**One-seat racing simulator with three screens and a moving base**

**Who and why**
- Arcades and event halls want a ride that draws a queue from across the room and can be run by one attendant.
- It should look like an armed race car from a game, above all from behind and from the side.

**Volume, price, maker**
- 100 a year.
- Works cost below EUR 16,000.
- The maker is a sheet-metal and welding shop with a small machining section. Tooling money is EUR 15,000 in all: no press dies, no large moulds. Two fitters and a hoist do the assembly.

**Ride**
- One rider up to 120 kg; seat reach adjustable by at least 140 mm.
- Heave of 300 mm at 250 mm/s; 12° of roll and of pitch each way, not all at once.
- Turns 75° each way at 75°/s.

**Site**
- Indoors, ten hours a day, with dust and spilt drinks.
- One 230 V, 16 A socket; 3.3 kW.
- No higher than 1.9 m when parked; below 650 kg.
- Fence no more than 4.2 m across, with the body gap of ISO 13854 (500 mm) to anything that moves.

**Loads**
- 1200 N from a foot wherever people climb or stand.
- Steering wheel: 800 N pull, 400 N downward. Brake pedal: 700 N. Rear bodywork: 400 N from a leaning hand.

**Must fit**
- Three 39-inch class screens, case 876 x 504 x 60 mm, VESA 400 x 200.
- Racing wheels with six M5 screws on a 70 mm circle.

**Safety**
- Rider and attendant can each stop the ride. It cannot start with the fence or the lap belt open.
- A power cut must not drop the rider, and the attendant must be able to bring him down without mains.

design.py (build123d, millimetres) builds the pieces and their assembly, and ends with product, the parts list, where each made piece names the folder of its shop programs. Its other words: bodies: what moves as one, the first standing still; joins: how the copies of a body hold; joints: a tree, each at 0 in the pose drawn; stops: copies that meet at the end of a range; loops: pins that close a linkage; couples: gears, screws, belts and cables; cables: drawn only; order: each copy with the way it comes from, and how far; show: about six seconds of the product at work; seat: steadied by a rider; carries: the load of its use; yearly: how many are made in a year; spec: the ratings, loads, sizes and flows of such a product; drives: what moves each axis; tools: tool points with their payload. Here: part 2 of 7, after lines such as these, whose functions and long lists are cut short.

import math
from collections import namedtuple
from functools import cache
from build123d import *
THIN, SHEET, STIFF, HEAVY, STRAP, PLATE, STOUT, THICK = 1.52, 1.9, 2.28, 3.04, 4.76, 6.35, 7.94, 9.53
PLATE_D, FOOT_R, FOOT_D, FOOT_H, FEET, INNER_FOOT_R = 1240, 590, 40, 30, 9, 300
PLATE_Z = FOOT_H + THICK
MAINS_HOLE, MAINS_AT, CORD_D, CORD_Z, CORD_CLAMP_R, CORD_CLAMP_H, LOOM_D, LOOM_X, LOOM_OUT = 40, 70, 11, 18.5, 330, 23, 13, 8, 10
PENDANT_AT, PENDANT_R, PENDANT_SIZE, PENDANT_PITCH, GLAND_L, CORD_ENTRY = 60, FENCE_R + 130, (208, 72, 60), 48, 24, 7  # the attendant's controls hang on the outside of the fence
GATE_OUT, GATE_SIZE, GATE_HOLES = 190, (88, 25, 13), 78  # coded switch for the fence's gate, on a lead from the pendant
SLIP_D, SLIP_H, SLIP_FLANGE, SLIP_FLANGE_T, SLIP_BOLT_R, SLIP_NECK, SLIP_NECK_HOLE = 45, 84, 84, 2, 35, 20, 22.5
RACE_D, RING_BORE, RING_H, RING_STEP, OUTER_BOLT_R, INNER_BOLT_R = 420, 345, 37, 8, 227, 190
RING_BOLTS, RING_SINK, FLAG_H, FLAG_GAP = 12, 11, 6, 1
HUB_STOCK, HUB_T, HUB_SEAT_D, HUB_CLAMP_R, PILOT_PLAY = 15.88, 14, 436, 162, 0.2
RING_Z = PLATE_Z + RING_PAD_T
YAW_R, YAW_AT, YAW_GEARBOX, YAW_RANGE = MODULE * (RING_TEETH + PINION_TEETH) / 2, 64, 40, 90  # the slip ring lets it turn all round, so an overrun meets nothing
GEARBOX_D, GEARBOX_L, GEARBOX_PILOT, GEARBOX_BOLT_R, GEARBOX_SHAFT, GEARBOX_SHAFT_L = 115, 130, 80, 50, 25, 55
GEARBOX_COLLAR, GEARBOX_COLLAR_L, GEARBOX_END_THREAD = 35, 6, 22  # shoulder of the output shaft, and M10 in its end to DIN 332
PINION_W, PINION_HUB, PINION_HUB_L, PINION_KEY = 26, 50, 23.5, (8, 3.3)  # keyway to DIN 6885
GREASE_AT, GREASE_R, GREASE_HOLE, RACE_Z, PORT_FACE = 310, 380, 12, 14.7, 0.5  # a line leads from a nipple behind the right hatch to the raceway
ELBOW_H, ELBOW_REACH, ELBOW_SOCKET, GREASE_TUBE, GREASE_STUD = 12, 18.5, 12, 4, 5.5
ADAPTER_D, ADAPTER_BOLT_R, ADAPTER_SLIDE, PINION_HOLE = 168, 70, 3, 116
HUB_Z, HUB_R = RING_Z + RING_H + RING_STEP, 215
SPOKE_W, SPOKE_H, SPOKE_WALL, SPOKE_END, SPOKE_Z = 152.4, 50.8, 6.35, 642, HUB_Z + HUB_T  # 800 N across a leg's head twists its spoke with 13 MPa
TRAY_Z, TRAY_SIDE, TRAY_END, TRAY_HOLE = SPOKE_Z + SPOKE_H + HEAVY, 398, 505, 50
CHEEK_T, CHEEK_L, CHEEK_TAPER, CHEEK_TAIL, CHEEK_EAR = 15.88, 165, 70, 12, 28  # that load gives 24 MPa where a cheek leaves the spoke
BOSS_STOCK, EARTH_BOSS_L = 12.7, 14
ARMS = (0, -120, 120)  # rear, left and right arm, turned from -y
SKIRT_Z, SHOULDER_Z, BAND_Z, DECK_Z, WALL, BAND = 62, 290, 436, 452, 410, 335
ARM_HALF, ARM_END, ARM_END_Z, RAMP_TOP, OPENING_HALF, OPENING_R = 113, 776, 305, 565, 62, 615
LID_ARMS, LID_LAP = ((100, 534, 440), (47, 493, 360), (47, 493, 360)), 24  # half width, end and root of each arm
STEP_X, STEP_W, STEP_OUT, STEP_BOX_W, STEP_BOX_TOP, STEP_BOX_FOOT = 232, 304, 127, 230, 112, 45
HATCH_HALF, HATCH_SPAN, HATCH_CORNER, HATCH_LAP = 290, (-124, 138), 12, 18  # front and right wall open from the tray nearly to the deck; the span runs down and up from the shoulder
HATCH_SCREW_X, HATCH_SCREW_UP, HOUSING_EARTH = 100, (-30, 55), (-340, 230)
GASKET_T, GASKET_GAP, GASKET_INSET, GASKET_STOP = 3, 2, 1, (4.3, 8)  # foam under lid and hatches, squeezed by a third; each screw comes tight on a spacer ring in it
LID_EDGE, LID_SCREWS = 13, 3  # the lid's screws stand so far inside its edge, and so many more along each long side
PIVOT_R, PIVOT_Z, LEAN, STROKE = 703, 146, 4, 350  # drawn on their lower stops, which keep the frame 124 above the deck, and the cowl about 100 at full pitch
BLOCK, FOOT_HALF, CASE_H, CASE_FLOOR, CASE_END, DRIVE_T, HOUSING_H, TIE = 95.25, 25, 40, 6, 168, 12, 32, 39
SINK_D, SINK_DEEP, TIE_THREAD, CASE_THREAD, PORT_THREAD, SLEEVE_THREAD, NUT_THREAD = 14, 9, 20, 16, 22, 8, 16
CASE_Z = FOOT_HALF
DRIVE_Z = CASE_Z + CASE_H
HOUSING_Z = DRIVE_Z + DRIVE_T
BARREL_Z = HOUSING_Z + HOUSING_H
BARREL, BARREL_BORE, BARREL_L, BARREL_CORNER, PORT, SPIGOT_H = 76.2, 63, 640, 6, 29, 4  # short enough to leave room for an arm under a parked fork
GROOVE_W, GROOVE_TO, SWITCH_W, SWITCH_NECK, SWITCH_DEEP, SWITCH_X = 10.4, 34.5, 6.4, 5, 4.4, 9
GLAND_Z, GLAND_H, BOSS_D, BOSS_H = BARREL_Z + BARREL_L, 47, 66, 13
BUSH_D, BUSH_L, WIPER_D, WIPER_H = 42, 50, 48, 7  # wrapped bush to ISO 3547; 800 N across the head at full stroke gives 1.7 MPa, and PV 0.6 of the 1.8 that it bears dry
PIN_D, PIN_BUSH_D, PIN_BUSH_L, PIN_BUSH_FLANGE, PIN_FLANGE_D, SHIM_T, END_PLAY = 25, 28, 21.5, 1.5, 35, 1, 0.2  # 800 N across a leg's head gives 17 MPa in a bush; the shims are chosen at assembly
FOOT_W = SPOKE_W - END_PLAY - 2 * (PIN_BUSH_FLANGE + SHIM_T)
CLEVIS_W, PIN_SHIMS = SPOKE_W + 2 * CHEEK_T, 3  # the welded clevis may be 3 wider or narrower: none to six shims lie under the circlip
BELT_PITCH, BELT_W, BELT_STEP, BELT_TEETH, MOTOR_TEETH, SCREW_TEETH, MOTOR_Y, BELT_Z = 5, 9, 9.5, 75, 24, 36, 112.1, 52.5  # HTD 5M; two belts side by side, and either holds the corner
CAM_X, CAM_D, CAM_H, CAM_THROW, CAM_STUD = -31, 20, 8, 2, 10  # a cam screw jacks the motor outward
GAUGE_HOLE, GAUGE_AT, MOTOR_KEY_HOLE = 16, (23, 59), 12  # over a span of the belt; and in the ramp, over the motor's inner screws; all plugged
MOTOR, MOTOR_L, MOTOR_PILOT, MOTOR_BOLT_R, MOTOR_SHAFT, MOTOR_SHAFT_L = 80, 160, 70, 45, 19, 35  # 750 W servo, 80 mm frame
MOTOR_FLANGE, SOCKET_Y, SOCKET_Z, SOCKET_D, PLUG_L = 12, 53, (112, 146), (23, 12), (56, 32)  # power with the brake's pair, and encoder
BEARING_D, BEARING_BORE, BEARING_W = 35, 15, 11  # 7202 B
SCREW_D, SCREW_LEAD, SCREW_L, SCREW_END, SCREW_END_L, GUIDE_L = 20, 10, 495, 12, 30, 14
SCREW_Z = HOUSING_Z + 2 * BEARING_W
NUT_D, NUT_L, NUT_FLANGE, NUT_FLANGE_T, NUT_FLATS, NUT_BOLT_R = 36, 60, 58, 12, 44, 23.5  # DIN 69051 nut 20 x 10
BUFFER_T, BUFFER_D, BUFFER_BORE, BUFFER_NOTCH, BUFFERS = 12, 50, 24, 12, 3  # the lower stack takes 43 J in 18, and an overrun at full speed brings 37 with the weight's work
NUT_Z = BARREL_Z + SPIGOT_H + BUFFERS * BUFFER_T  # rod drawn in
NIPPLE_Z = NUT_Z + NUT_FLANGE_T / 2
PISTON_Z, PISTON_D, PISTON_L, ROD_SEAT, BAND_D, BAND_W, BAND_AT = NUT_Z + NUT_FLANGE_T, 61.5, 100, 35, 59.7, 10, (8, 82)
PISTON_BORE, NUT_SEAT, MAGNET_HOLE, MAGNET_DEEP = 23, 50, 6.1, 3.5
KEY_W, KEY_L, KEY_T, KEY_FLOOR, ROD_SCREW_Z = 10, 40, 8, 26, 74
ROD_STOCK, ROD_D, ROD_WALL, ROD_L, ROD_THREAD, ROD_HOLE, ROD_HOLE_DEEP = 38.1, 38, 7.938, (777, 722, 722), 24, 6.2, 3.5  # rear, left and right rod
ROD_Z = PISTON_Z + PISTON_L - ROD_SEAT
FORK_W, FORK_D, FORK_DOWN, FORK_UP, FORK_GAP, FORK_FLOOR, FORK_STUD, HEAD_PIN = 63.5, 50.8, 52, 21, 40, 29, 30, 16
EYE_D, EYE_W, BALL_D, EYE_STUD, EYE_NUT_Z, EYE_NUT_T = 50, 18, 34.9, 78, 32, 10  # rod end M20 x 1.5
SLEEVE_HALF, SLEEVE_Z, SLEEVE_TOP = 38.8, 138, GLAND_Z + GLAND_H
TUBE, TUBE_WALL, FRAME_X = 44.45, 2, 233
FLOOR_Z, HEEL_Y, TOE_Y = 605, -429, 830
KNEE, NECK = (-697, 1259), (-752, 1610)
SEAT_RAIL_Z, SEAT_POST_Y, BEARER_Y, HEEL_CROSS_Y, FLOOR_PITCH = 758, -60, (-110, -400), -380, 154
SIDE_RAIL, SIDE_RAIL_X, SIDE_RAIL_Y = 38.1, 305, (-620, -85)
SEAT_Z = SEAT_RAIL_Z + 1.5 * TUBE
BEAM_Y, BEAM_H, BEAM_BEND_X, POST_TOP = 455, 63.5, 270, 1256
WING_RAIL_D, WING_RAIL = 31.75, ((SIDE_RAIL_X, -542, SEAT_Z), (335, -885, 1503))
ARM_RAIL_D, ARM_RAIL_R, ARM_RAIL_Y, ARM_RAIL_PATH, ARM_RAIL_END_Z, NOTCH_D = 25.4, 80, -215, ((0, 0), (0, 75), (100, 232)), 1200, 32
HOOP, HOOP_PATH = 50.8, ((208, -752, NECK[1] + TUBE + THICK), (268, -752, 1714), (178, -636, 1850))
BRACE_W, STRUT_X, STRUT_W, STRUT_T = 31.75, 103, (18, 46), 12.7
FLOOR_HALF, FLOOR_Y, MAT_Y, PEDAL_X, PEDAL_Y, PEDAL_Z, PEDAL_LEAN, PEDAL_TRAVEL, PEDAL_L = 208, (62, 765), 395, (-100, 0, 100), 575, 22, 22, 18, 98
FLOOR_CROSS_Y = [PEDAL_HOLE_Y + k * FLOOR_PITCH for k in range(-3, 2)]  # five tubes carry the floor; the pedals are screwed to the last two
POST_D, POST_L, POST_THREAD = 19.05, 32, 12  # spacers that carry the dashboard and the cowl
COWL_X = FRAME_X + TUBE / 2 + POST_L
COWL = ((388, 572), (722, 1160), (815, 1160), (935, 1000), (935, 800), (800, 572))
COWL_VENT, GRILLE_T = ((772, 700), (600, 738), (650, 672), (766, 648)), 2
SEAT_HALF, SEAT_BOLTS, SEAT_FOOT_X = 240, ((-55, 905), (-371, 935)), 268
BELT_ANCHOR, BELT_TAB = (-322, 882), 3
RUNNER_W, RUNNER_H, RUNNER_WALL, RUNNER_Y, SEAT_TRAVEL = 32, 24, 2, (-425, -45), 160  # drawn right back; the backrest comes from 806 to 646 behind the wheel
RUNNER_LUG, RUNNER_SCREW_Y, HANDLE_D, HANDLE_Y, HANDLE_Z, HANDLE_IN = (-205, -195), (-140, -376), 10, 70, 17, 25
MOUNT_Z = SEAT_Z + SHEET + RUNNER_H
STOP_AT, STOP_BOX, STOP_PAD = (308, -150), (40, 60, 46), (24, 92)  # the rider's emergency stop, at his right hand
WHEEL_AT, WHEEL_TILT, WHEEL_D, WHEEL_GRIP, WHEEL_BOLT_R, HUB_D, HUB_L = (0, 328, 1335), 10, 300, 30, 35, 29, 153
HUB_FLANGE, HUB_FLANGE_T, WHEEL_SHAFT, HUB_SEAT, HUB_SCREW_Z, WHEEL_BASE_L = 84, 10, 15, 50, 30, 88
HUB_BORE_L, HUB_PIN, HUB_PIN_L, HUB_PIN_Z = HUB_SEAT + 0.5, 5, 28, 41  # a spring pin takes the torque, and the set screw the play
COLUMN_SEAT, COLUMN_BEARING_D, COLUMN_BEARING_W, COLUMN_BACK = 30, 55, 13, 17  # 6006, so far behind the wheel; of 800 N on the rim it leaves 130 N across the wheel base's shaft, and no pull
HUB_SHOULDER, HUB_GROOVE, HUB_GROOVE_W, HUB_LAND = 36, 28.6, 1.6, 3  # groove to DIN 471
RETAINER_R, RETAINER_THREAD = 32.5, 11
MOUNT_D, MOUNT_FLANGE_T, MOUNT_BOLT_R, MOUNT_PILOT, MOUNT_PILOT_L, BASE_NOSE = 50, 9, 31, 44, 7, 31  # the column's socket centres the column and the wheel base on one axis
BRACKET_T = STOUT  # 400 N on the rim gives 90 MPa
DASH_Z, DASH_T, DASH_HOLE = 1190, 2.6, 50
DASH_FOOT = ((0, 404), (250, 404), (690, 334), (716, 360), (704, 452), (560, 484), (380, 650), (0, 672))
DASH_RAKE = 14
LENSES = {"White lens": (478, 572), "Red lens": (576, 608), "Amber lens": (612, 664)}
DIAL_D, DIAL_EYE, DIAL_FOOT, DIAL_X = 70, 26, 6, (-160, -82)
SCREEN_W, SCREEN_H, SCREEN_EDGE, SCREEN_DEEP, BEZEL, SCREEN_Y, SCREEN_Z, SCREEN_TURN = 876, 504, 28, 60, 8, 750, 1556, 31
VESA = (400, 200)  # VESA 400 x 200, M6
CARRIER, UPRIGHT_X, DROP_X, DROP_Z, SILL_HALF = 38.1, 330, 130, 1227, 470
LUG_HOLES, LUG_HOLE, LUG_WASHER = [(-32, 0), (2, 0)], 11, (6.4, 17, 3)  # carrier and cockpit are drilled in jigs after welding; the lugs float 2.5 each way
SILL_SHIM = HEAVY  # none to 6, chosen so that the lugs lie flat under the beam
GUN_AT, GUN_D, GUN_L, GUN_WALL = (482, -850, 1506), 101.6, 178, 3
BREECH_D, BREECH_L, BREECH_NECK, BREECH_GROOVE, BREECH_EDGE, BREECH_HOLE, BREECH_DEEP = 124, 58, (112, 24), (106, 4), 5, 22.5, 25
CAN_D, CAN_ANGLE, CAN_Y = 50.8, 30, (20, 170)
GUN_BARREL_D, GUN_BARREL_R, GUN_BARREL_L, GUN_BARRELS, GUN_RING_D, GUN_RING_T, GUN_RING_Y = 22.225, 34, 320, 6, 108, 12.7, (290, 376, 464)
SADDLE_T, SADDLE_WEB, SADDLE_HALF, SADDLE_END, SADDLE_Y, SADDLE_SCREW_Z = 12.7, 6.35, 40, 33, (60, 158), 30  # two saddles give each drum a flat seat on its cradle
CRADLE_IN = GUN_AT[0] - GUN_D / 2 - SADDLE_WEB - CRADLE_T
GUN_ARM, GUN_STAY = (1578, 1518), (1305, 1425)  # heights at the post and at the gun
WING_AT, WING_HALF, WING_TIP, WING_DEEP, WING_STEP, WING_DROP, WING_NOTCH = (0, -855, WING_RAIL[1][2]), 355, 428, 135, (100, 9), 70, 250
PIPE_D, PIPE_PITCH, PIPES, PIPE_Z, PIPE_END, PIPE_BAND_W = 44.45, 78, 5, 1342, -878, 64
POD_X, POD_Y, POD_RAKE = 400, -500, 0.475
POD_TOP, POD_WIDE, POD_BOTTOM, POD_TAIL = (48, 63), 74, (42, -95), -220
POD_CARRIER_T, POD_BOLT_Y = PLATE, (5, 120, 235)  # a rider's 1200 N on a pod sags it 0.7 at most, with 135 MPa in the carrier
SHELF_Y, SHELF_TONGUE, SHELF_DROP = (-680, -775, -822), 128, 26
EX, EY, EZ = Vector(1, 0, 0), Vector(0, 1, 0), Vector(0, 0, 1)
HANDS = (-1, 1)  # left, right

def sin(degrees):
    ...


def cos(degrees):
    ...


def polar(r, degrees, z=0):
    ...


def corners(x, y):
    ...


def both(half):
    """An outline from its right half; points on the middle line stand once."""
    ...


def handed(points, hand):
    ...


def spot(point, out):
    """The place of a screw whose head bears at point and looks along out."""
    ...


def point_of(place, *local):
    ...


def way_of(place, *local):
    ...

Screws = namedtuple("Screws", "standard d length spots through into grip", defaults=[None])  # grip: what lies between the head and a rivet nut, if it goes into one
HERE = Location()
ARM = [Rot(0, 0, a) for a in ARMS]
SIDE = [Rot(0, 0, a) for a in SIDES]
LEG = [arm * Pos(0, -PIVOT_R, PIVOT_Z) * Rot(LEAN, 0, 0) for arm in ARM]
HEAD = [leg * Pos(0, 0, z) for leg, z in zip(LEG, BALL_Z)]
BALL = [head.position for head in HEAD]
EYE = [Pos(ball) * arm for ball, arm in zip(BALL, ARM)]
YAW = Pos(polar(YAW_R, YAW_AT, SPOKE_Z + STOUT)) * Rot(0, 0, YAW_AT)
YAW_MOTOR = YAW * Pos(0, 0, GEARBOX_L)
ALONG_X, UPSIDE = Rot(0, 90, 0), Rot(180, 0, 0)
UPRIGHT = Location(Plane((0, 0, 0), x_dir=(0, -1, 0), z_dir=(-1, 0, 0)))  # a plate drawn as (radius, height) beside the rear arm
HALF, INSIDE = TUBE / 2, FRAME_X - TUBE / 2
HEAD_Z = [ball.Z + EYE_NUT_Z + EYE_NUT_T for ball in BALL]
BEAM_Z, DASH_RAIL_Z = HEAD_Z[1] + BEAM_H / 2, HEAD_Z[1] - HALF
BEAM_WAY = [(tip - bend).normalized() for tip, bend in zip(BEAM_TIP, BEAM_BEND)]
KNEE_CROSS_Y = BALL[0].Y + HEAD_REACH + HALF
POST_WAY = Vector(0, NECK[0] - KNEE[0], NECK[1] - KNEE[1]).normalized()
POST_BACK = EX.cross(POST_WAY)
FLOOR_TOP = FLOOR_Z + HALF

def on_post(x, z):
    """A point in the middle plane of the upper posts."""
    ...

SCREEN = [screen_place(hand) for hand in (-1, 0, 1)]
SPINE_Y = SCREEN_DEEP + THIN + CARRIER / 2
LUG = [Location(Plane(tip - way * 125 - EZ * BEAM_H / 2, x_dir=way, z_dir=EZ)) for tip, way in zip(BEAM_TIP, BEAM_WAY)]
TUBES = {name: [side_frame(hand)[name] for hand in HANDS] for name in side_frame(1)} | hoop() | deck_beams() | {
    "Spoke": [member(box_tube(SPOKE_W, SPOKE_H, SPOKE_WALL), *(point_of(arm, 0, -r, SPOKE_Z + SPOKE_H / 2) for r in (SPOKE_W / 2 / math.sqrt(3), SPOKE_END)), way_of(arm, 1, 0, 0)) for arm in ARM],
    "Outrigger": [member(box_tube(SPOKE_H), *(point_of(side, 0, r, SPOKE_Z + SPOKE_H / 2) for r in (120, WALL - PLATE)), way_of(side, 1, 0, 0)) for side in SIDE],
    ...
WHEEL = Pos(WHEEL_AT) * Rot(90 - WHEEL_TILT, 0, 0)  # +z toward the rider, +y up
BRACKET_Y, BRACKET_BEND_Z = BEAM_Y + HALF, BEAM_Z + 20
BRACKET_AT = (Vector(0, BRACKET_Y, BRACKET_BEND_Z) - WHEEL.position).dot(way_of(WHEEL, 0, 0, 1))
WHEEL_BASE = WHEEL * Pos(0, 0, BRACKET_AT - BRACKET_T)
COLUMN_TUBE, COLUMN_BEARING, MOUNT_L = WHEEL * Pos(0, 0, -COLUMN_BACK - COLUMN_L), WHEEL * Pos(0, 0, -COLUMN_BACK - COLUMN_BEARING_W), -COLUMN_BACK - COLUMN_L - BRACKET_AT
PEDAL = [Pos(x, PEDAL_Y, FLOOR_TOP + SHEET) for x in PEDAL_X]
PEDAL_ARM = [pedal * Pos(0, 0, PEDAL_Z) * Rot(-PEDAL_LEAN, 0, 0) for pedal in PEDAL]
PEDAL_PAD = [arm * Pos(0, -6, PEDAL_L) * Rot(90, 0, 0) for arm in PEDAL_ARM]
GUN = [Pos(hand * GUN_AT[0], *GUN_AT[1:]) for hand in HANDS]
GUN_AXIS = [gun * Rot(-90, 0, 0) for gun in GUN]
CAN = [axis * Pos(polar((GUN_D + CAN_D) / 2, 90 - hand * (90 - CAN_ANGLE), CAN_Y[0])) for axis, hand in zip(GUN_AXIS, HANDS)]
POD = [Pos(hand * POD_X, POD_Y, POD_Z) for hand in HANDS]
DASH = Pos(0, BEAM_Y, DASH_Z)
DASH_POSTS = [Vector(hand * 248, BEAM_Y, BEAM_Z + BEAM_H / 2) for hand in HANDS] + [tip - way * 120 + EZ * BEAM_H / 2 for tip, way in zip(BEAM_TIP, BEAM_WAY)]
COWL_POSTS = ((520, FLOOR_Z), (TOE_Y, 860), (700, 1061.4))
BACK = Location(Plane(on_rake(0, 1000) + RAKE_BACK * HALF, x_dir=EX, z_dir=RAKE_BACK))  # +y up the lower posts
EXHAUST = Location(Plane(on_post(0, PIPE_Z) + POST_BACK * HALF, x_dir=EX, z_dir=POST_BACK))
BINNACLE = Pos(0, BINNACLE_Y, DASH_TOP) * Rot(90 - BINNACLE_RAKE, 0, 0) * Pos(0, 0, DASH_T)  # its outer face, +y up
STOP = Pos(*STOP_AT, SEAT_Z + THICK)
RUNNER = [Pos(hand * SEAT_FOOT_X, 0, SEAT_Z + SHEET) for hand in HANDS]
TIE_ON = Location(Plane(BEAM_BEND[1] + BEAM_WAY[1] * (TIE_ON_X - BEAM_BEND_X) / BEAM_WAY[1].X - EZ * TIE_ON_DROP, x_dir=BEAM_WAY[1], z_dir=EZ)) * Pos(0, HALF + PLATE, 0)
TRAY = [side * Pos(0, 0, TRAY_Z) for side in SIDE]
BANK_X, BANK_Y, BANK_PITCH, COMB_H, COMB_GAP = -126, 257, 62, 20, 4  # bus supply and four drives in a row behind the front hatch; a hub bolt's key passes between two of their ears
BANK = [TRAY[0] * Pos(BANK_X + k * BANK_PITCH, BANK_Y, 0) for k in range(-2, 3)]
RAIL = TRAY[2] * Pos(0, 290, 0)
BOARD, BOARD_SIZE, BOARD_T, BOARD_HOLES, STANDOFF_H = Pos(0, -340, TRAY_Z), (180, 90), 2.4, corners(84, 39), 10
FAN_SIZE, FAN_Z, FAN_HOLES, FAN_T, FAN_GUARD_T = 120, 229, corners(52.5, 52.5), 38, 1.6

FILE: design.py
GRILLE_R, GRILLE_SLOT, GRILLE_PITCH, GRILLE_SLOTS = 53, 7, 11, 10  # 62 cm2 before each fan, which a finger doesn't pass


def dash_face(hand):
    """The outer face of the dashboard's wing, from its lower inner corner: x outward, y up, z toward the rider on the right wing and away from him on the left."""
    a, b = (Vector(hand * x, y, DASH_Z) for x, y in DASH_FOOT[1:3])
    way = (b - a).normalized()
    out = way.cross(EZ) * hand * cos(DASH_RAKE) + EZ * sin(DASH_RAKE)
    return Location(Plane(a + out * DASH_T, x_dir=way, z_dir=out * hand)) * Pos(0, 0, 0 if hand > 0 else -3)


def arm_rail(hand):
    """Its place (x rearward along its plane, z up), and the point of the wing rail that it runs to."""
    foot, tip = (Vector(p) for p in handed(WING_RAIL, hand))
    start, end = Vector(hand * SIDE_RAIL_X, ARM_RAIL_Y, SEAT_Z), foot + (tip - foot) * ((ARM_RAIL_END_Z - foot.Z) / (tip.Z - foot.Z))
    place = Location(Plane(start, x_dir=(end.X - start.X, end.Y - start.Y, 0), z_dir=EZ))
    return place, point_of(place.inverse(), end), way_of(place.inverse(), (tip - foot).normalized())


def each(places, *local):
    """Copies at these local places in each of several assemblies."""
    return [place * one for place in places for one in local]


def up(z, y=0):
    return Pos(0, y, z)


MOTORS = [*each(LEG, up(HOUSING_Z, MOTOR_Y)), YAW_MOTOR * Rot(0, 0, 90)]
PENDANT = Rot(0, 0, PENDANT_AT) * Pos(PENDANT_R, 0, 0)
PENDANT_BUTTONS = [PENDANT * Pos((k - 1.5) * PENDANT_PITCH, 0, PENDANT_SIZE[2]) for k in range(4)]  # lowering key, computer, ride start and stop
GATE = PENDANT * Pos(0, -GATE_OUT, 0) * Rot(0, 0, 90)
SLOPE = Location(Plane((0, WALL, SHOULDER_Z), x_dir=-EX, z_dir=(0, BAND_Z - SHOULDER_Z, WALL - BAND))) * up(SHEET)  # a wall's outer face above its shoulder, +y up
HATCH = each(SIDE[::2], up(SKIRT_Z, WALL))
HATCH_OUT = SHEET + GASKET_GAP  # from the wall's inner face to the hatch's


def on_wall(x, along, out):
    """A place so far out of a wall's inner face, and up (or down) it from the shoulder; +z is outward. The wall's origin is the middle of its foot."""
    rake = math.degrees(math.atan2(WALL - BAND, BAND_Z - SHOULDER_Z))
    return Pos(x, out, SHOULDER_Z - SKIRT_Z + out * math.tan(math.radians(rake / 2))) * Rot(rake * (along > 0) + 90, 180, 0) * Pos(0, along)


FAN = each(HATCH, Pos(BANK_X, HATCH_OUT, FAN_Z - SKIRT_Z) * Rot(90, 0, 0))  # +z is inward
CORD_CLAMP = [Rot(0, 0, a) * Pos(CORD_CLAMP_R, 0, FOOT_H) for a in (MAINS_AT, PENDANT_AT)]
CORD_ENTRIES = [polar(CORD_ENTRY, MAINS_AT + turn) for turn in (90, -90)]
EARTH_BOSS = [TRAY[2] * Pos(-175, 275, 0) * Rot(0, 0, 180), Location(Plane((256, BEAM_Y + HALF, BEAM_Z), x_dir=EX, z_dir=EY)), SIDE[2] * Location(Plane((HOUSING_EARTH[0], WALL, HOUSING_EARTH[1]), x_dir=EZ, z_dir=-EY))]
EARTH = [*each(EARTH_BOSS, up(EARTH_BOSS_L)), Pos(-110, 0, PLATE_Z)]  # tray, cockpit, housing and floor plate
BELT_ENDS = [Location(Plane((hand * (SEAT_HALF + HEAVY), *BELT_ANCHOR), x_dir=EY * hand, z_dir=EX * hand)) for hand in HANDS]
STRUT_SLACK = STRUT_T / 2 * abs(POST_WAY.Y)  # the leaning plate's ends touch with one edge
RING_HOLES = [YAW_AT + 15 + 360 * k / RING_BOLTS for k in range(RING_BOLTS)]
RING_SEAT_Z = RING_Z + RING_H - RING_SINK
HOME = Pos(polar(OUTER_BOLT_R, RING_HOLES[0], HUB_Z))  # the first of the ring's bolts stands proud on a sleeve, and is the only one that the home switch sees
HOME_FACE = RING_SEAT_Z + FLAG_H + 8 + FLAG_GAP - HUB_Z
RACE_PORT = Location(Plane(polar(RING_BORE / 2 + PORT_FACE, GREASE_AT, RACE_Z), x_dir=EZ, z_dir=polar(-1, GREASE_AT)))  # in the inner ring's bore
GREASE_WAY = polar(RING_BORE / 2 + PORT_FACE - ELBOW_H, GREASE_AT)
GREASE_BOSS = Rot(0, 0, GREASE_AT) * Pos(GREASE_R, 0, TRAY_Z - HEAVY)
RAMP = up(ARM_END_Z, -ARM_END) * Rot(math.degrees(math.atan2(DECK_Z - ARM_END_Z, ARM_END - RAMP_TOP)), 0, 0)
RAMP_HOLES = [point_of(RAMP.inverse(), Plane(RAMP).intersect(Axis(LEG[0] * up(0, MOTOR_Y) * Pos(polar(MOTOR_BOLT_R, a))))) for a in (45, 135)]
CAM_AT = (CAM_X, MOTOR_Y - (MOTOR + CAM_D) / 2)
PINION = YAW * up(-GEARBOX_COLLAR_L - PINION_HUB_L - PINION_W)


def tube_end(m, far):
    return m.place * spot((m.length * far, 0, 0), EX if far else -EX)


PLACES = {name: [m.place for m in members] for name, members in TUBES.items()} | {
    # ground
    "Floor plate": [up(FOOT_H)],
    "Machine foot": [Pos(polar(FOOT_R, 90 + 360 * k / FEET, FOOT_H)) for k in range(FEET)] + [Pos(polar(INNER_FOOT_R, a - 90, FOOT_H)) for a in ARMS],
    "Ring pad": [up(PLATE_Z)], "Slewing ring outer": [up(RING_Z) * Rot(0, 0, YAW_AT)],
    "Slewing ring inner": [up(RING_Z + RING_STEP)],
    "Guard ring": [up(PLATE_Z)],
    "Flag sleeve": [Pos(polar(OUTER_BOLT_R, RING_HOLES[0], RING_SEAT_Z))],
    "Slip ring stator": [up(PLATE_Z)], "Slip ring rotor": [up(PLATE_Z)], "Slip ring nut": [up(TRAY_Z)], "Cord clamp": CORD_CLAMP,
    "Mains grommet": [up(FOOT_H)],
    "Mains plug": [Rot(0, 0, MAINS_AT) * spot((760, 0, CORD_Z), -EX)],
    "Pendant box": [PENDANT], "Lowering key": PENDANT_BUTTONS[:1], "Start button": PENDANT_BUTTONS[1:3], "Pendant stop": PENDANT_BUTTONS[3:],
    "Gate switch": [GATE], "Gate magnet": [GATE * up(0, GATE_SIZE[1])],
    # turning base
    "Hub plate": [up(HUB_Z)],
    "Tray": [up(TRAY_Z - HEAVY)],
    "Outrigger cap": each(SIDE, up(SPOKE_Z + SPOKE_H / 2, WALL) * Rot(90, 0, 0)),
    "Clevis cheek": each(ARM, *(Pos(x, -PIVOT_R, PIVOT_Z) * UPRIGHT for x in (-SPOKE_W / 2, SPOKE_W / 2 + CHEEK_T))),
    "Spoke cap": each(ARM, up(SPOKE_Z + SPOKE_H / 2, -SPOKE_END) * Rot(90, 0, 0)),
    "Clevis tie": each(ARM, up(SPOKE_Z - PLATE, -PIVOT_R)),
    "Home switch": [HOME], "Home nut": [HOME * up(HUB_T)],
    "Gearbox plate": [YAW * up(-STOUT)], "Gearbox case": [YAW], "Gearbox output": [YAW], "Gearbox input": [YAW],
    "Pinion": [PINION], "Pinion washer": [PINION * up(-PLATE)],
    "Grease boss": [GREASE_BOSS], "Grease nipple": [GREASE_BOSS * up(EARTH_BOSS_L)], "Grease elbow": [up(RING_Z + RING_STEP) * RACE_PORT, GREASE_BOSS * Rot(0, 180, 0)],
    "Servo motor": MOTORS, "Servo rotor": MOTORS, **{name: each(MOTORS, spot((0, SOCKET_Y, z), EY)) for name, z in zip(("Motor plug", "Encoder plug"), SOCKET_Z)},
    "Side panel": [SIDE[1] * up(SKIRT_Z, WALL)], "Switch panel": each(SIDE[::2], up(SKIRT_Z, WALL)),
    "Arm cheek": each(ARM, *(Pos(x, -ARM_END, SKIRT_Z) * UPRIGHT for x in (-ARM_HALF, ARM_HALF + SHEET))),
    "Arm ramp": each(ARM, RAMP), "Ramp plug": each(ARM, *(RAMP * Pos(p.X, p.Y, SHEET) for p in RAMP_HOLES)),
    "Arm end": each(ARM, up(SKIRT_Z, -ARM_END - SHEET)),
    "Deck rim": [up(DECK_Z)], "Lid gasket": [up(DECK_Z + HEAVY)], "Deck lid": [up(DECK_Z + HEAVY + GASKET_GAP)], "Hatch": HATCH, "Hatch gasket": HATCH, "Wall rib": [SIDE[1] * SLOPE],
    "Step tread": [SIDE[1] * Pos(STEP_X, WALL + SHEET, SHOULDER_Z - 2 * HEAVY)],
    "Step box": [SIDE[1] * Pos(STEP_X, WALL + SHEET, SHOULDER_Z - 2 * HEAVY)],
    # electrics
    "Servo drive": BANK[1:], "Bus supply": BANK[:1], "Release unit": [TRAY[0] * Pos(256, 326, 0)],
    "Game computer": [TRAY[1] * Pos(15, 286, 0)],
    "Power supply": [TRAY[2] * Pos(0, 112, 0)],
    "Mains filter": [TRAY[2] * Pos(190, 290, 0)],
    "Braking resistor": [TRAY[0] * Pos(-332, 270, 0) * Rot(0, 0, 90)],
    "Amplifier": [TRAY[1] * Pos(235, 300, 0)],
    "Mounting rail": [RAIL],
    "Terminal block": [RAIL * Pos(-105, 0, 0)], "Breaker": [RAIL * Pos(-61, 0, 0)], "Branch breaker": [RAIL * Pos(-32, 0, 0)], "Contactor": [RAIL * Pos(x, 0, 0) for x in (2, 49)], "Safety relay": [RAIL * Pos(85, 0, 0)],
    "Motion board": [BOARD * up(STANDOFF_H)],
    "Standoff": [BOARD * Pos(x, y) for x, y in BOARD_HOLES],
    "Fan": FAN, "Fan guard": each(FAN, up(FAN_T)), "Fan nut": each(FAN, *(Pos(x, y, FAN_T + FAN_GUARD_T) for x, y in FAN_HOLES)),
    "Earth boss": EARTH_BOSS, "Earth tag": EARTH,
    # legs
    "Leg foot": LEG, "Belt case": each(LEG, up(CASE_Z)), "Drive plate": each(LEG, up(DRIVE_Z)), "Bearing block": each(LEG, up(HOUSING_Z)),
    "Foot bush": each(LEG, *(spot((hand * FOOT_W / 2, 0, 0), EX * hand) for hand in HANDS)),
    "Foot shim": each(LEG, *(spot((hand * (FOOT_W / 2 + PIN_BUSH_FLANGE), 0, 0), EX * hand) for hand in HANDS)),
    "Foot pin": each(LEG, Pos(-CLEVIS_W / 2, 0, 0) * ALONG_X), "Pin shim": each(LEG, *(Pos(CLEVIS_W / 2 + k * SHIM_T, 0, 0) * ALONG_X for k in range(PIN_SHIMS))),
    "Foot circlip": each(LEG, Pos(CLEVIS_W / 2 + PIN_SHIMS * SHIM_T + 0.35, 0, 0) * ALONG_X),
    "Barrel": each(LEG, up(BARREL_Z)), "Gland": each(LEG, up(GLAND_Z)),
    "Guide bush": each(LEG, up(GLAND_Z - SPIGOT_H)), "Wiper": each(LEG, up(SLEEVE_TOP + BOSS_H - WIPER_H)),
    "Lower buffer": each(LEG, *(up(BARREL_Z + SPIGOT_H + k * BUFFER_T) for k in range(BUFFERS))), "Upper buffer": each(LEG, up(GLAND_Z - SPIGOT_H - BUFFER_T)),
    "Thrust bearing outer": each(LEG, up(HOUSING_Z), up(HOUSING_Z + BEARING_W)),
    "Thrust bearing inner": each(LEG, up(HOUSING_Z), up(HOUSING_Z + BEARING_W)),
    "Ball screw": each(LEG, up(SCREW_Z)), "Lock nut": each(LEG, up(HOUSING_Z - 8)),
    "Screw guide": each(LEG, up(SCREW_Z + SCREW_L)), "Guide circlip": each(LEG, up(SCREW_Z + SCREW_L + GUIDE_L + 0.05)),
    "Screw pulley": each(LEG, up(BELT_Z)), "Motor pulley": each(LEG, up(BELT_Z, MOTOR_Y) * UPSIDE), "Belt": each(LEG, *(up(BELT_Z + k * BELT_STEP / 2) * Rot(0, 0, 90) for k in HANDS)),
    "Nut plate": each(LEG, up(DRIVE_Z - PLATE, MOTOR_Y)), "Tension cam": each(LEG, Pos(*CAM_AT, HOUSING_Z)), "Gauge plug": each(LEG, Pos(*GAUGE_AT, HOUSING_Z)),
    "Limit switch": each(LEG, *(Pos(x, BARREL / 2 - SWITCH_DEEP, PISTON_Z + PISTON_L / 2 + z) for x, z in ((-SWITCH_X, 5), (SWITCH_X, STROKE - 5)))),
    "Sleeve": each(LEG, up(SLEEVE_Z)), "Sleeve back": each(LEG, up(SLEEVE_Z, BARREL / 2 + THIN) * Rot(90, 0, 0)), "Sleeve cap": each(LEG, up(SLEEVE_TOP)),
    "Ball nut": each(LEG, up(NUT_Z)), "Funnel nipple": each(LEG, spot((0, -NUT_FLATS / 2, NIPPLE_Z), -EY)),
    "Piston": each(LEG, up(PISTON_Z)), "Guide band": each(LEG, *(up(PISTON_Z + z) for z in BAND_AT)),
    "Piston key": each(LEG, up(PISTON_Z + PISTON_L / 2, -KEY_FLOOR) * Rot(90, 0, 0)),
    "Piston magnet": each(LEG, up(PISTON_Z + PISTON_L / 2, PISTON_D / 2 - MAGNET_DEEP) * Rot(-90, 0, 0)),
    "Rear rod": each(LEG[:1], up(ROD_Z)), "Rod": each(LEG[1:], up(ROD_Z)), "Stop tube": each(LEG, up(PISTON_Z + PISTON_L)),
    "Rear fork": HEAD[:1], "Front fork": HEAD[1:],
    "Head pin": each(HEAD, Pos(-FORK_W / 2, 0, 0) * ALONG_X), "Head circlip": each(HEAD, Pos(FORK_W / 2 + 0.35, 0, 0) * ALONG_X),
    "Rod end ball": HEAD, "Rod end eye": EYE, "Jam nut": each(EYE, up(EYE_NUT_Z)),
    # cockpit
    "Head block": [Location(Plane((ball.X, ball.Y, z), x_dir=-way, z_dir=EZ)) for ball, z, way in zip(BALL, HEAD_Z, (-EY, *BEAM_WAY))],
    "Left arm rail": [arm_rail(-1)[0]], "Right arm rail": [arm_rail(1)[0]],
    "Back strut": [Location(Plane(on_post(hand * STRUT_X, KNEE[1] + HALF + STRUT_SLACK), x_dir=EX, z_dir=POST_BACK)) * up(-STRUT_T / 2) for hand in HANDS],
    "Junction box": [Location(Plane((150, BEAM_Y + HALF, BEAM_Z), x_dir=-EX, z_dir=EY))],
    "Vent grille": [Location(Plane((x, 0, 0), x_dir=EY, z_dir=EX)) * Pos(COWL_VENT[0]) for x in (-COWL_X - THIN - GRILLE_T, COWL_X + THIN)],
    "Post cap": [Pos(hand * FRAME_X, TOE_Y, POST_TOP - SILL_SHIM - THICK) for hand in HANDS],
    "Spacer": [Pos(p) for p in DASH_POSTS] + [spot((hand * (FRAME_X + HALF), y, z), EX * hand) for hand in HANDS for y, z in COWL_POSTS],
    "Wheel bracket": [Pos(0, BRACKET_Y, BRACKET_BEND_Z)],
    "Footwell wall": [Pos(0, TOE_Y - HALF, FLOOR_TOP)],
    "Floor pan": [up(FLOOR_TOP)], "Foot mat": [up(FLOOR_TOP + SHEET, MAT_Y)], "Plinth": [up(SEAT_Z)], "Back panel": [BACK],
    "Bumper top": [up(SEAT_Z)], "Bumper face": [up(SEAT_Z)], "Loom bracket": [TIE_ON * Rot(90, 0, 0)],
    "Shelf": [up(KNEE[1] + HALF, SHELF_Y[0])],
    "Left cowl side": [Pos(-COWL_X, *COWL[0])], "Right cowl side": [Pos(COWL_X, *COWL[0])], "Cowl nose": [Pos(0, *COWL[0])],
    "Left scoop": [Pos(-COWL_X - THIN, 690, 790)], "Right scoop": [Pos(COWL_X + THIN, 690, 790)],
    "Hoop pad": [Pos(hand * HOOP_PATH[0][0], NECK[0], NECK[1] + TUBE) for hand in HANDS],
    "Wing": [Pos(WING_AT)], "Wing trim": [Pos(WING_AT) * up(0, -WING_DEEP - SHEET) * Rot(90, 0, 0)],
    "Wing rib": [Location(Plane(tip, x_dir=way, z_dir=way.cross(EZ))) * up(-HEAVY / 2) for foot, tip in (map(Vector, handed(WING_RAIL, hand)) for hand in HANDS) for way in [Vector(tip.X - foot.X, tip.Y - foot.Y, 0)]],
    "Wing end": [Pos(WING_AT) * Location(Plane((hand * WING_HALF, 0, 0), x_dir=(hand * (WING_TIP - WING_HALF), -WING_DEEP, 0), z_dir=(-WING_DEEP, -hand * (WING_TIP - WING_HALF), 0))) * up(-SHEET * (hand > 0)) for hand in HANDS],
    "Exhaust plate": [EXHAUST], "Exhaust band": [Pos(0, PIPE_END + 8, PIPE_Z)],
    "Left cradle": GUN[:1], "Right cradle": GUN[1:], "Gun drum": [axis * Rot(0, 0, 90 + 90 * hand) * up(HEAVY) for axis, hand in zip(GUN_AXIS, HANDS)], "Drum cap": GUN_AXIS,
    "Gun saddle": [axis * Rot(0, 0, 90 + 90 * hand) * up(y - SADDLE_T / 2) for axis, hand in zip(GUN_AXIS, HANDS) for y in SADDLE_Y],
    "Breech": each(GUN_AXIS, up(GUN_L)), "Gun can": each(CAN, up(HEAVY)), "Can cap": each(CAN, HERE, up(CAN_Y[1] - CAN_Y[0] - HEAVY)),
    "Gun web": [Location(Plane(on_post(hand * (FRAME_X + HALF), GUN_STAY[0]), x_dir=EX * hand, z_dir=POST_BACK * hand)) * up(-SHEET / 2) for hand in HANDS],
    "Gun barrel": each(GUN_AXIS, *(Pos(polar(GUN_BARREL_R, 360 * k / GUN_BARRELS, GUN_L + BREECH_L - BREECH_DEEP)) for k in range(GUN_BARRELS))),
    "Gun ring": each(GUN_AXIS, *(up(y) for y in GUN_RING_Y)),
    "Pod top": POD, "Pod bottom": POD, "Pod cap": POD, "Nose top": POD, "Nose bottom": POD,
    "Pod carrier": [Pos(hand * POD_X, POD_Y, SEAT_Z + POD_CARRIER_T * (hand < 0)) * Rot(0, 180 * (hand < 0), 0) for hand in HANDS],
    "Fairing": [Pos(hand * (POD_X - 8), POD_Y, SEAT_Z + POD_CARRIER_T) for hand in HANDS],
    "Seat": [Pos(0, 0, SEAT_Z)], "Left seat mount": [Pos(-SEAT_HALF, 0, MOUNT_Z)], "Right seat mount": [Pos(SEAT_HALF, 0, MOUNT_Z)],
    "Seat runner": RUNNER, "Seat slide": RUNNER, "Runner handle": [up(SEAT_Z + SHEET + HANDLE_Z)], "Stop pad": [STOP * up(-THICK)], "Stop box": [STOP], "Stop button": [STOP * up(STOP_BOX[2])],
    "Seat nut": [Pos(hand * SEAT_FOOT_X, y, SEAT_Z - TUBE) * UPSIDE for hand in HANDS for y in BEARER_Y],
    "Pedal base": PEDAL, "Pedal arm": PEDAL_ARM, "Pedal pad": PEDAL_PAD,
    "Wheel base": [WHEEL_BASE], "Wheel shaft": [WHEEL_BASE], "Wheel hub": [WHEEL * up(-HUB_L)], "Wheel spokes": [WHEEL], "Wheel rim": [WHEEL],
    "Hub pin": [WHEEL * spot((HUB_PIN_L / 2, 0, HUB_PIN_Z - HUB_L), EX)],
    "Column socket": [WHEEL * up(BRACKET_AT)], "Column tube": [COLUMN_TUBE], "Column bearing outer": [COLUMN_BEARING], "Column bearing inner": [COLUMN_BEARING],
    "Bearing retainer": [WHEEL * up(-COLUMN_BACK)], "Hub circlip": [COLUMN_BEARING * up(0.05 - HUB_GROOVE_W)],
    "Dashboard": [DASH], "Dial": [BINNACLE * Pos(x, 52, 0) for x in DIAL_X],
    **{name: [dash_face(hand) * Pos(x0 - DASH_FOOT[1][0], 34, 0) for hand in HANDS] for name, (x0, _) in LENSES.items()},
    "Speaker": [Location(Plane((hand * 120, TOE_Y - HALF, 1040), x_dir=-EX, z_dir=EY)) for hand in HANDS],
    "Screen": SCREEN, "Screen panel": SCREEN,
    "Middle screen back": [SCREEN[1] * up(0, SCREEN_DEEP)],
    "Side screen back": [SCREEN[0] * up(0, SCREEN_DEEP) * Rot(0, 180, 0), SCREEN[2] * up(0, SCREEN_DEEP)],
    "Stay lug": LUG, "Belt buckle": BELT_ENDS[:1], "Belt reel": BELT_ENDS[1:],
    "Frame plug": [*(tube_end(TUBES["Top bar"][0], far) for far in (0, 1)), *(tube_end(m, 0) for m in TUBES["Dash rail"])],
    "Rail plug": [tube_end(m, far) for m in TUBES["Side rail"] for far in (0, 1)],
    "Carrier plug": [*(tube_end(TUBES["Screen sill"][0], far) for far in (0, 1)), *(tube_end(m, 1) for m in TUBES["Screen arm"] + TUBES["Screen drop"])],
}


def grid(places, points, z, out=EZ):
    return each(places, *(spot((x, y, z), out) for x, y in points))


def circle_of(r, count, first=0):
    return [tuple(polar(r, first + 360 * k / count))[:2] for k in range(count)]

def pairs(points, out=EZ):
    """Screws on the left and on the right."""
    return [spot(p, handed([tuple(out)], hand)[0]) for hand in HANDS for p in handed(points, hand)]


MOTOR_HOLES = circle_of(MOTOR_BOLT_R, 4, 45)
CASE_HOLES = [(-30, CASE_END - 8), (30, CASE_END - 8)]
NUT_HOLES = circle_of(NUT_BOLT_R, 4, 45)
RETAINER_HOLES, MOUNT_HOLES = circle_of(RETAINER_R, 3, 90), circle_of(MOUNT_BOLT_R, 4, 45)
SLEEVE_SCREW_Z = (SLEEVE_Z + 250, GLAND_Z - 50)
SLEEVE_HOLES = [(x, z) for x in (-20, 20) for z in SLEEVE_SCREW_Z]
LID_ROOTS = [point_of(ARM[k], hand * (LID_ARMS[k][0] - LID_EDGE), LID_EDGE - LID_ARMS[k][2]) for k in (0, 2, 1) for hand in HANDS]
LID_TIPS = [point_of(ARM[k], hand * (LID_ARMS[k][0] - LID_EDGE), LID_EDGE - LID_ARMS[k][1]) for k, hand in ((0, -1), (0, 1), (1, 0), (2, 0))]
LID_HOLES = [(p.X, p.Y) for p in LID_ROOTS + LID_TIPS + [a + (b - a) * (k + 1) / (LID_SCREWS + 1) for a, b in zip(LID_ROOTS[1::2], LID_ROOTS[2::2] + LID_ROOTS[:1]) for k in range(LID_SCREWS)]]
HATCH_HOLES = both([*((x, along + k * HATCH_LAP / 2) for x in (HATCH_SCREW_X, HATCH_HALF + HATCH_LAP / 2) for along, k in zip(HATCH_SPAN, HANDS)), *((HATCH_HALF + HATCH_LAP / 2, along) for along in HATCH_SCREW_UP)])
UNITS = {"Servo drive": ((55, 150, 170), "y"), "Bus supply": ((55, 150, 170), "y"), "Game computer": ((280, 220, 110), "x"), "Power supply": ((159, 97, 38), "x"), "Mains filter": ((58, 90, 45), "y"),
         "Braking resistor": ((165, 40, 20), "x"), "Amplifier": ((70, 100, 35), "y"), "Release unit": ((64, 100, 140), "y"), "Junction box": ((150, 60, 44), "x")}  # size, and the way that the mounting ears stand
ON_TRAY = [name for name in UNITS if name != "Junction box"]
BANKED = ("Servo drive", "Bus supply")  # their sockets are on top; each slides its inner ear under the comb, and takes one screw at the hatch
SOCKETS = {  # x and z on the -y face, or x and y on the top
    "Servo drive": {"bus in": (-14, 60), "bus out": (14, 60), "stop out": (-14, 38), "stop in": (14, 38), "control": (0, 16), "motor": (-14, -8), "encoder": (14, -8), "release": (14, -40)},
    "Bus supply": {"bus out": (14, 60), "mains": (0, -40), "resistor": (-14, 38)},
    "Release unit": {"supply": (18, 60), "key": (0, 90), "brakes": (-18, 120)},
    "Game computer": {"video": (-20, 75), "usb": (-100, 40), "audio": (110, 75), "mains": (40, 40), "button": (75, 75)},
    "Power supply": {"mains": (-60, 20), "rail": (-30, 20), "board": (0, 20), "amplifier": (30, 20)},
    "Mains filter": {"line": (-18, 28), "drives": (0, 28), "auxiliary": (18, 28)},
    "Braking resistor": {"bus": (-70, 10)},
    "Amplifier": {"supply": (-22, 20), "audio": (0, 20), "speakers": (22, 20)},
    "Junction box": {use: (16 * k - 46, z) for z, row in ((13, ("speaker 2", "pedals", "speaker 1", "stop")), (31, [f"{kind} {n}" for n in (3, 2, 1) for kind in ("video", "mains")])) for k, use in enumerate(row)},
}
SWITCHGEAR = {"Terminal block": (48, 56, 38, 44, 6), "Breaker": (36, 84, 52, 74, 2), "Branch breaker": (18, 84, 52, 74, 2), "Contactor": (45, 78, 62, 88, 4), "Safety relay": (22.5, 98, 84, 112, 3)}  # width, length, shoulder, height, poles
BOARD_PLUGS = {**{f"drive {k + 1}": (32 * k - 56, 38) for k in range(4)}, **{f"switch {k + 1}": (14 * k - 48, -38) for k in range(7)}, "relay": (50, -38),
               "supply": (82, 18), "fan 1": (83, -2), "fan 2": (83, -16), "usb": (-79, 0)}
EARS = {name: [(k * (size[0] / 2 + 8), 0) if way == "x" else (0, k * (size[1] / 2 + 8)) for k in HANDS[name in BANKED:]] for name, (size, way) in UNITS.items()}
EAR_T, EAR_W, SOCKET_DEEP, FLOOR_SCREW_X, SPEAKER_LEAD, CLAMP_H, TAG_T = 3.5, 40, 6, 170, (0, 80), 24, 0.8
BASE_HOLES, SPEAKER_HOLES, PEDAL_HOLES = corners(42, 24), circle_of(57, 4, 45), [(0, y - PEDAL_Y) for y in FLOOR_CROSS_Y[3:]]
ADAPTER_HOLES, SLIP_HOLES, CORD_CLAMP_HOLES = circle_of(ADAPTER_BOLT_R, 4, 45), circle_of(SLIP_BOLT_R, 3), [(0, -14), (0, 14)]
STOP_HOLES, RAIL_HOLES, RAIL_ENDS = [(0, k * (STOP_BOX[1] / 2 + 8)) for k in HANDS], [(-138, 0), (108, 0)], (-148, 118)
LOOM_CLAMPS = [*(LEG[2] * up(z, BARREL / 2 + THIN) for z in SLEEVE_SCREW_Z), TIE_ON]

SCREWS = {
    "Ring bolt": Screws("ISO4762", 8, 40, [Pos(polar(OUTER_BOLT_R, a, RING_SEAT_Z)) for a in RING_HOLES[1:]], (), None),
    "Flag bolt": Screws("ISO4762", 8, 45, each(PLACES["Flag sleeve"], up(FLAG_H)), (), None),
    "Slip ring screw": Screws("ISO7380", 5, 10, grid([HERE], SLIP_HOLES, PLATE_Z + SLIP_FLANGE_T), (), "Floor plate"),
    "Cord screw": Screws("ISO7380", 5, 30, grid(CORD_CLAMP, CORD_CLAMP_HOLES, -CORD_CLAMP_H, -EZ), (), "Floor plate"),
    "Floor earth screw": Screws("ISO7380", 5, 8, [EARTH[3] * up(TAG_T)], (), "Floor plate"),
    "Hub bolt": Screws("ISO4762", 12, 35, grid([HERE], circle_of(INNER_BOLT_R, 6), SPOKE_Z), ("Hub plate",), None),
    "Gearbox screw": Screws("ISO4762", 8, 20, grid([YAW], circle_of(GEARBOX_BOLT_R, 4, 45), -STOUT, -EZ), ("Gearbox plate",), None),
    "Plate screw": Screws("ISO4762", 8, 20, grid([YAW], ADAPTER_HOLES, 0), (), "Hub plate"),
    "Yaw motor screw": Screws("ISO4762", 6, 20, grid([YAW_MOTOR], MOTOR_HOLES, MOTOR_FLANGE), (), None),
    "Pinion set screw": Screws("ISO4026", 6, 10, [PINION * spot((0, GEARBOX_SHAFT / 2 + 10, PINION_W + PINION_HUB_L / 2), EY)], (), None),
    "Pinion end screw": Screws("ISO4762", 10, 25, each(PLACES["Pinion washer"], UPSIDE), (), None),
    "Housing screw": Screws("ISO7380", 6, 8, each(SIDE, *(spot((x, WALL + SHEET, SPOKE_Z + SPOKE_H / 2), EY) for x in (-38, 38))), ("Side panel", "Switch panel"), "Outrigger cap"),
    "Arm end screw": Screws("ISO7380", 4, 12, each(ARM, *pairs([(ARM_HALF + SHEET, 16 - ARM_END, z) for z in (SKIRT_Z + 30, ARM_END_Z - 35)], EX)), ("Arm cheek",), "Arm end", SHEET),
    "Lid screw": Screws("ISO7380", 4, 16, grid(PLACES["Deck lid"], LID_HOLES, SHEET), ("Deck lid", "Lid gasket"), "Deck rim", SHEET + GASKET_GAP),
    "Hatch screw": Screws("ISO7380", 4, 16, each(HATCH, *(on_wall(*at, SHEET) * up(GASKET_GAP + SHEET) for at in HATCH_HOLES)), ("Hatch", "Hatch gasket"), "Switch panel", SHEET + GASKET_GAP),
    "Tray screw": Screws("ISO7380", 5, 16, [s for name in ON_TRAY for s in grid(PLACES[name], EARS[name], EAR_T)], ("Spoke", "Outrigger"), "Tray", EAR_T),
    "Box screw": Screws("ISO7380", 5, 16, grid(PLACES["Junction box"], EARS["Junction box"], EAR_T), (), "Cross beam", EAR_T),
    "Earth screw": Screws("ISO7380", 5, 10, each(EARTH[:3], up(TAG_T)), (), None),
    "Rail screw": Screws("ISO7380", 4, 10, grid([RAIL], RAIL_HOLES, 1), (), "Tray", 1),
    "Fan screw": Screws("ISO4762", 4, 50, grid(FAN, FAN_HOLES, -SHEET, -EZ), ("Hatch",), None),
    "Board screw": Screws("ISO7380", 3, 6, grid([BOARD], BOARD_HOLES, STANDOFF_H + BOARD_T), (), None),
    "Tie bolt": Screws("ISO4762", 8, 110, grid(LEG, corners(TIE, TIE), SINK_DEEP - FOOT_HALF, -EZ), (), None),
    "Barrel screw": Screws("ISO4762", 8, 40, grid(LEG, corners(PORT, PORT), HOUSING_Z + SINK_DEEP, -EZ), (), None),
    "Gland screw": Screws("ISO4762", 8, 55, grid(LEG, corners(PORT, PORT), SLEEVE_TOP - SINK_DEEP), (), None),
    "Motor screw": Screws("ISO4762", 6, 30, grid(MOTORS[:3], MOTOR_HOLES, MOTOR_FLANGE), (), "Nut plate"),
    "Switch screw": Screws("ISO4026", 3, 4, each(PLACES["Limit switch"], spot((0, 4, 9), EY)), (), None),
    "Case screw": Screws("ISO4762", 6, 25, grid(LEG, CASE_HOLES, HOUSING_Z), (), None),
    "Nut screw": Screws("ISO4762", 6, 25, grid(LEG, NUT_HOLES, NUT_Z, -EZ), (), None),
    "Rod set screw": Screws("ISO4026", 6, 12, each(LEG, *pairs([(ROD_D / 2 - ROD_HOLE_DEEP - 0.42 + 12, 0, PISTON_Z + ROD_SCREW_Z)], EX)), (), None),
    "Screw pulley set screw": Screws("ISO4026", 5, 6, each(PLACES["Screw pulley"], spot((0, SCREW_END / 2 + 6, -14), EY)), (), None),
    "Motor pulley set screw": Screws("ISO4026", 5, 6, each(PLACES["Motor pulley"], spot((0, MOTOR_SHAFT / 2 + 6, -14), EY)), (), None),
    "Clamp screw": Screws("ISO4762", 4, 30, each(LOOM_CLAMPS, *(spot((x, CLAMP_H, 0), EY) for x, _ in SLEEVE_HOLES[::2])), (), "Loom bracket"),
    "Sleeve screw": Screws("ISO7380", 4, 8, each(LEG[:2], *(spot((x, BARREL / 2 + THIN, z), EY) for x, z in SLEEVE_HOLES)), ("Sleeve back",), None),
    "Floor screw": Screws("ISO7380", 5, 12, [s for y in FLOOR_CROSS_Y[:3:2] for s in pairs([(FLOOR_SCREW_X, y, FLOOR_TOP + SHEET)])], ("Floor pan",), "Floor cross", SHEET),
    "Back panel screw": Screws("ISO7380", 5, 12, each([BACK], *pairs([(INSIDE - THIN, y, -HALF) for y in (-130, 130)], -EX)), ("Back panel",), "Lower post", THIN),
    "Shelf screw": Screws("ISO7380", 5, 12, pairs([(55, KNEE_CROSS_Y, KNEE[1] + HALF + SHEET)]), ("Shelf",), "Knee cross", SHEET),
    "Exhaust screw": Screws("ISO7380", 5, 12, each([EXHAUST], *pairs([(FRAME_X, y, THIN) for y in (-22, 85)])), ("Exhaust plate",), "Upper post", THIN),
    "Cowl screw": Screws("ISO7380", 5, 10, pairs([(COWL_X + THIN, y, z) for y, z in COWL_POSTS], EX), ("Left cowl side", "Right cowl side"), None),
    "Dash screw": Screws("ISO7380", 5, 12, [spot(p + EZ * (POST_L + DASH_T), EZ) for p in DASH_POSTS], ("Dashboard",), None),
    "Hoop bolt": Screws("ISO4762", 8, 55, pairs([(HOOP_PATH[0][0] - 18, NECK[0], NECK[1])], -EZ), ("Top bar",), "Hoop pad"),
    "Gun screw": Screws("ISO7380", 6, 16, pairs([(CRADLE_IN, GUN_AT[1] + y, GUN_AT[2] + k * SADDLE_SCREW_Z) for y in SADDLE_Y for k in HANDS], -EX), ("Left cradle", "Right cradle"), None),
    "Carrier screw": Screws("ISO7380", 8, 60, pairs([(SIDE_RAIL_X, POD_Y + y, SEAT_Z + POD_CARRIER_T) for y in POD_BOLT_Y]), ("Pod carrier", "Side rail"), None),
    "Pod screw": Screws("ISO7380", 6, 10, grid(POD, [(0, -140), (0, 70)], POD_TOP[1], -EZ), ("Pod top",), "Pod carrier"),
    "Seat screw": Screws("ISO7380", 8, 16, pairs([(SEAT_HALF + HEAVY, y, z) for y, z in SEAT_BOLTS], EX), ("Left seat mount", "Right seat mount"), None),
    "Seat bolt": Screws("ISO4762", 8, 60, grid(RUNNER, [(0, y) for y in BEARER_Y], RUNNER_WALL), ("Plinth", "Seat bearer"), None),
    "Runner screw": Screws("ISO7380", 8, 12, grid(RUNNER, [(0, y) for y in RUNNER_SCREW_Y], RUNNER_H + HEAVY), ("Left seat mount", "Right seat mount"), None),
    "Stop screw": Screws("ISO7380", 5, 12, grid([STOP], STOP_HOLES, EAR_T), (), "Stop pad"),
    "Pedal screw": Screws("ISO7380", 6, 20, [s for at in PEDAL_HOLES for s in grid(PEDAL, [at], 5)], ("Floor pan",), "Pedal cross", 5 + SHEET),
    "Belt bolt": Screws("ISO4762", 10, 20, each(BELT_ENDS, up(BELT_TAB)), ("Left seat mount", "Right seat mount"), None),
    "Pad screw": Screws("ISO7380", 4, 10, grid(PEDAL_PAD, [(0, -18), (0, 18)], HEAVY), ("Pedal pad",), None),
    "Wheel base screw": Screws("ISO4762", 6, 16, grid([WHEEL_BASE], BASE_HOLES, BRACKET_T), ("Wheel bracket",), None),
    "Column screw": Screws("ISO4762", 6, 16, grid(PLACES["Column socket"], MOUNT_HOLES, MOUNT_FLANGE_T), ("Column socket",), "Wheel bracket"),
    "Retainer screw": Screws("ISO7380", 4, 10, grid(PLACES["Bearing retainer"], RETAINER_HOLES, SHEET), ("Bearing retainer",), None),
    "Hub set screw": Screws("ISO4026", 6, 8, [WHEEL * spot((0, 6.5 + 8, HUB_SCREW_Z - HUB_L), EY)], (), None),
    "Wheel screw": Screws("ISO7380", 5, 10, grid([WHEEL], circle_of(WHEEL_BOLT_R, 6), HEAVY), ("Wheel spokes",), None),
    "Speaker screw": Screws("ISO7380", 4, 10, grid(PLACES["Speaker"], SPEAKER_HOLES, -SHEET, -EZ), ("Footwell wall",), None),
    "Sill bolt": Screws("ISO4762", 8, 55, pairs([(FRAME_X, SCREEN_Y + SPINE_Y, POST_TOP + CARRIER)]), ("Screen sill",), "Post cap"),
    "Lug screw": Screws("ISO4762", 6, 20, grid(LUG, LUG_HOLES, -STRAP - LUG_WASHER[2], -EZ), (), "Beam arm", STRAP + LUG_WASHER[2]),
    "Screen screw": Screws("ISO7380", 6, 12, each(SCREEN, *(spot((x, SCREEN_DEEP + THIN, z), EY) for x, z in corners(VESA[0] / 2, VESA[1] / 2))), ("Middle screen back",), None),
}
RIVET_NAMES = {4: "Small rivet nut", 5: "Middle rivet nut", 6: "Large rivet nut"}
PLACES |= {name: screws.spots for name, screws in SCREWS.items()} | {
    "Crush sleeve": each(SCREWS["Hoop bolt"].spots, up(-TUBE)) + each(PLACES["Seat nut"], up(-TUBE)), "Sill sleeve": each(SCREWS["Sill bolt"].spots, up(-CARRIER)),
    "Gasket stop": each(SCREWS["Lid screw"].spots + SCREWS["Hatch screw"].spots, up(-SHEET - GASKET_GAP)),
    "Sill shim": each(SCREWS["Sill bolt"].spots, up(-CARRIER - SILL_SHIM)), "Lug washer": each(SCREWS["Lug screw"].spots, up(-LUG_WASHER[2])),
    "Rail sleeve": each(SCREWS["Carrier screw"].spots, up(-POD_CARRIER_T - SIDE_RAIL)), "Carrier nut": each(SCREWS["Carrier screw"].spots, up(-POD_CARRIER_T - SIDE_RAIL) * UPSIDE),
    "Speaker nut": grid(PLACES["Speaker"], SPEAKER_HOLES, 2), "Belt nut": each(BELT_ENDS, up(-HEAVY) * UPSIDE),
    **{name: [s * up(-screws.grip) for screws in SCREWS.values() if screws.grip and screws.d == d for s in screws.spots] for d, name in RIVET_NAMES.items()},
    "Drive comb": [BANK[2] * up(0, -UNITS["Servo drive"][0][1] / 2 - COMB_GAP) * Rot(90, 0, 0)], "Loom clamp": LOOM_CLAMPS, "Lead grommet": each(PLACES["Speaker"], Pos(*SPEAKER_LEAD, -SHEET)),
}
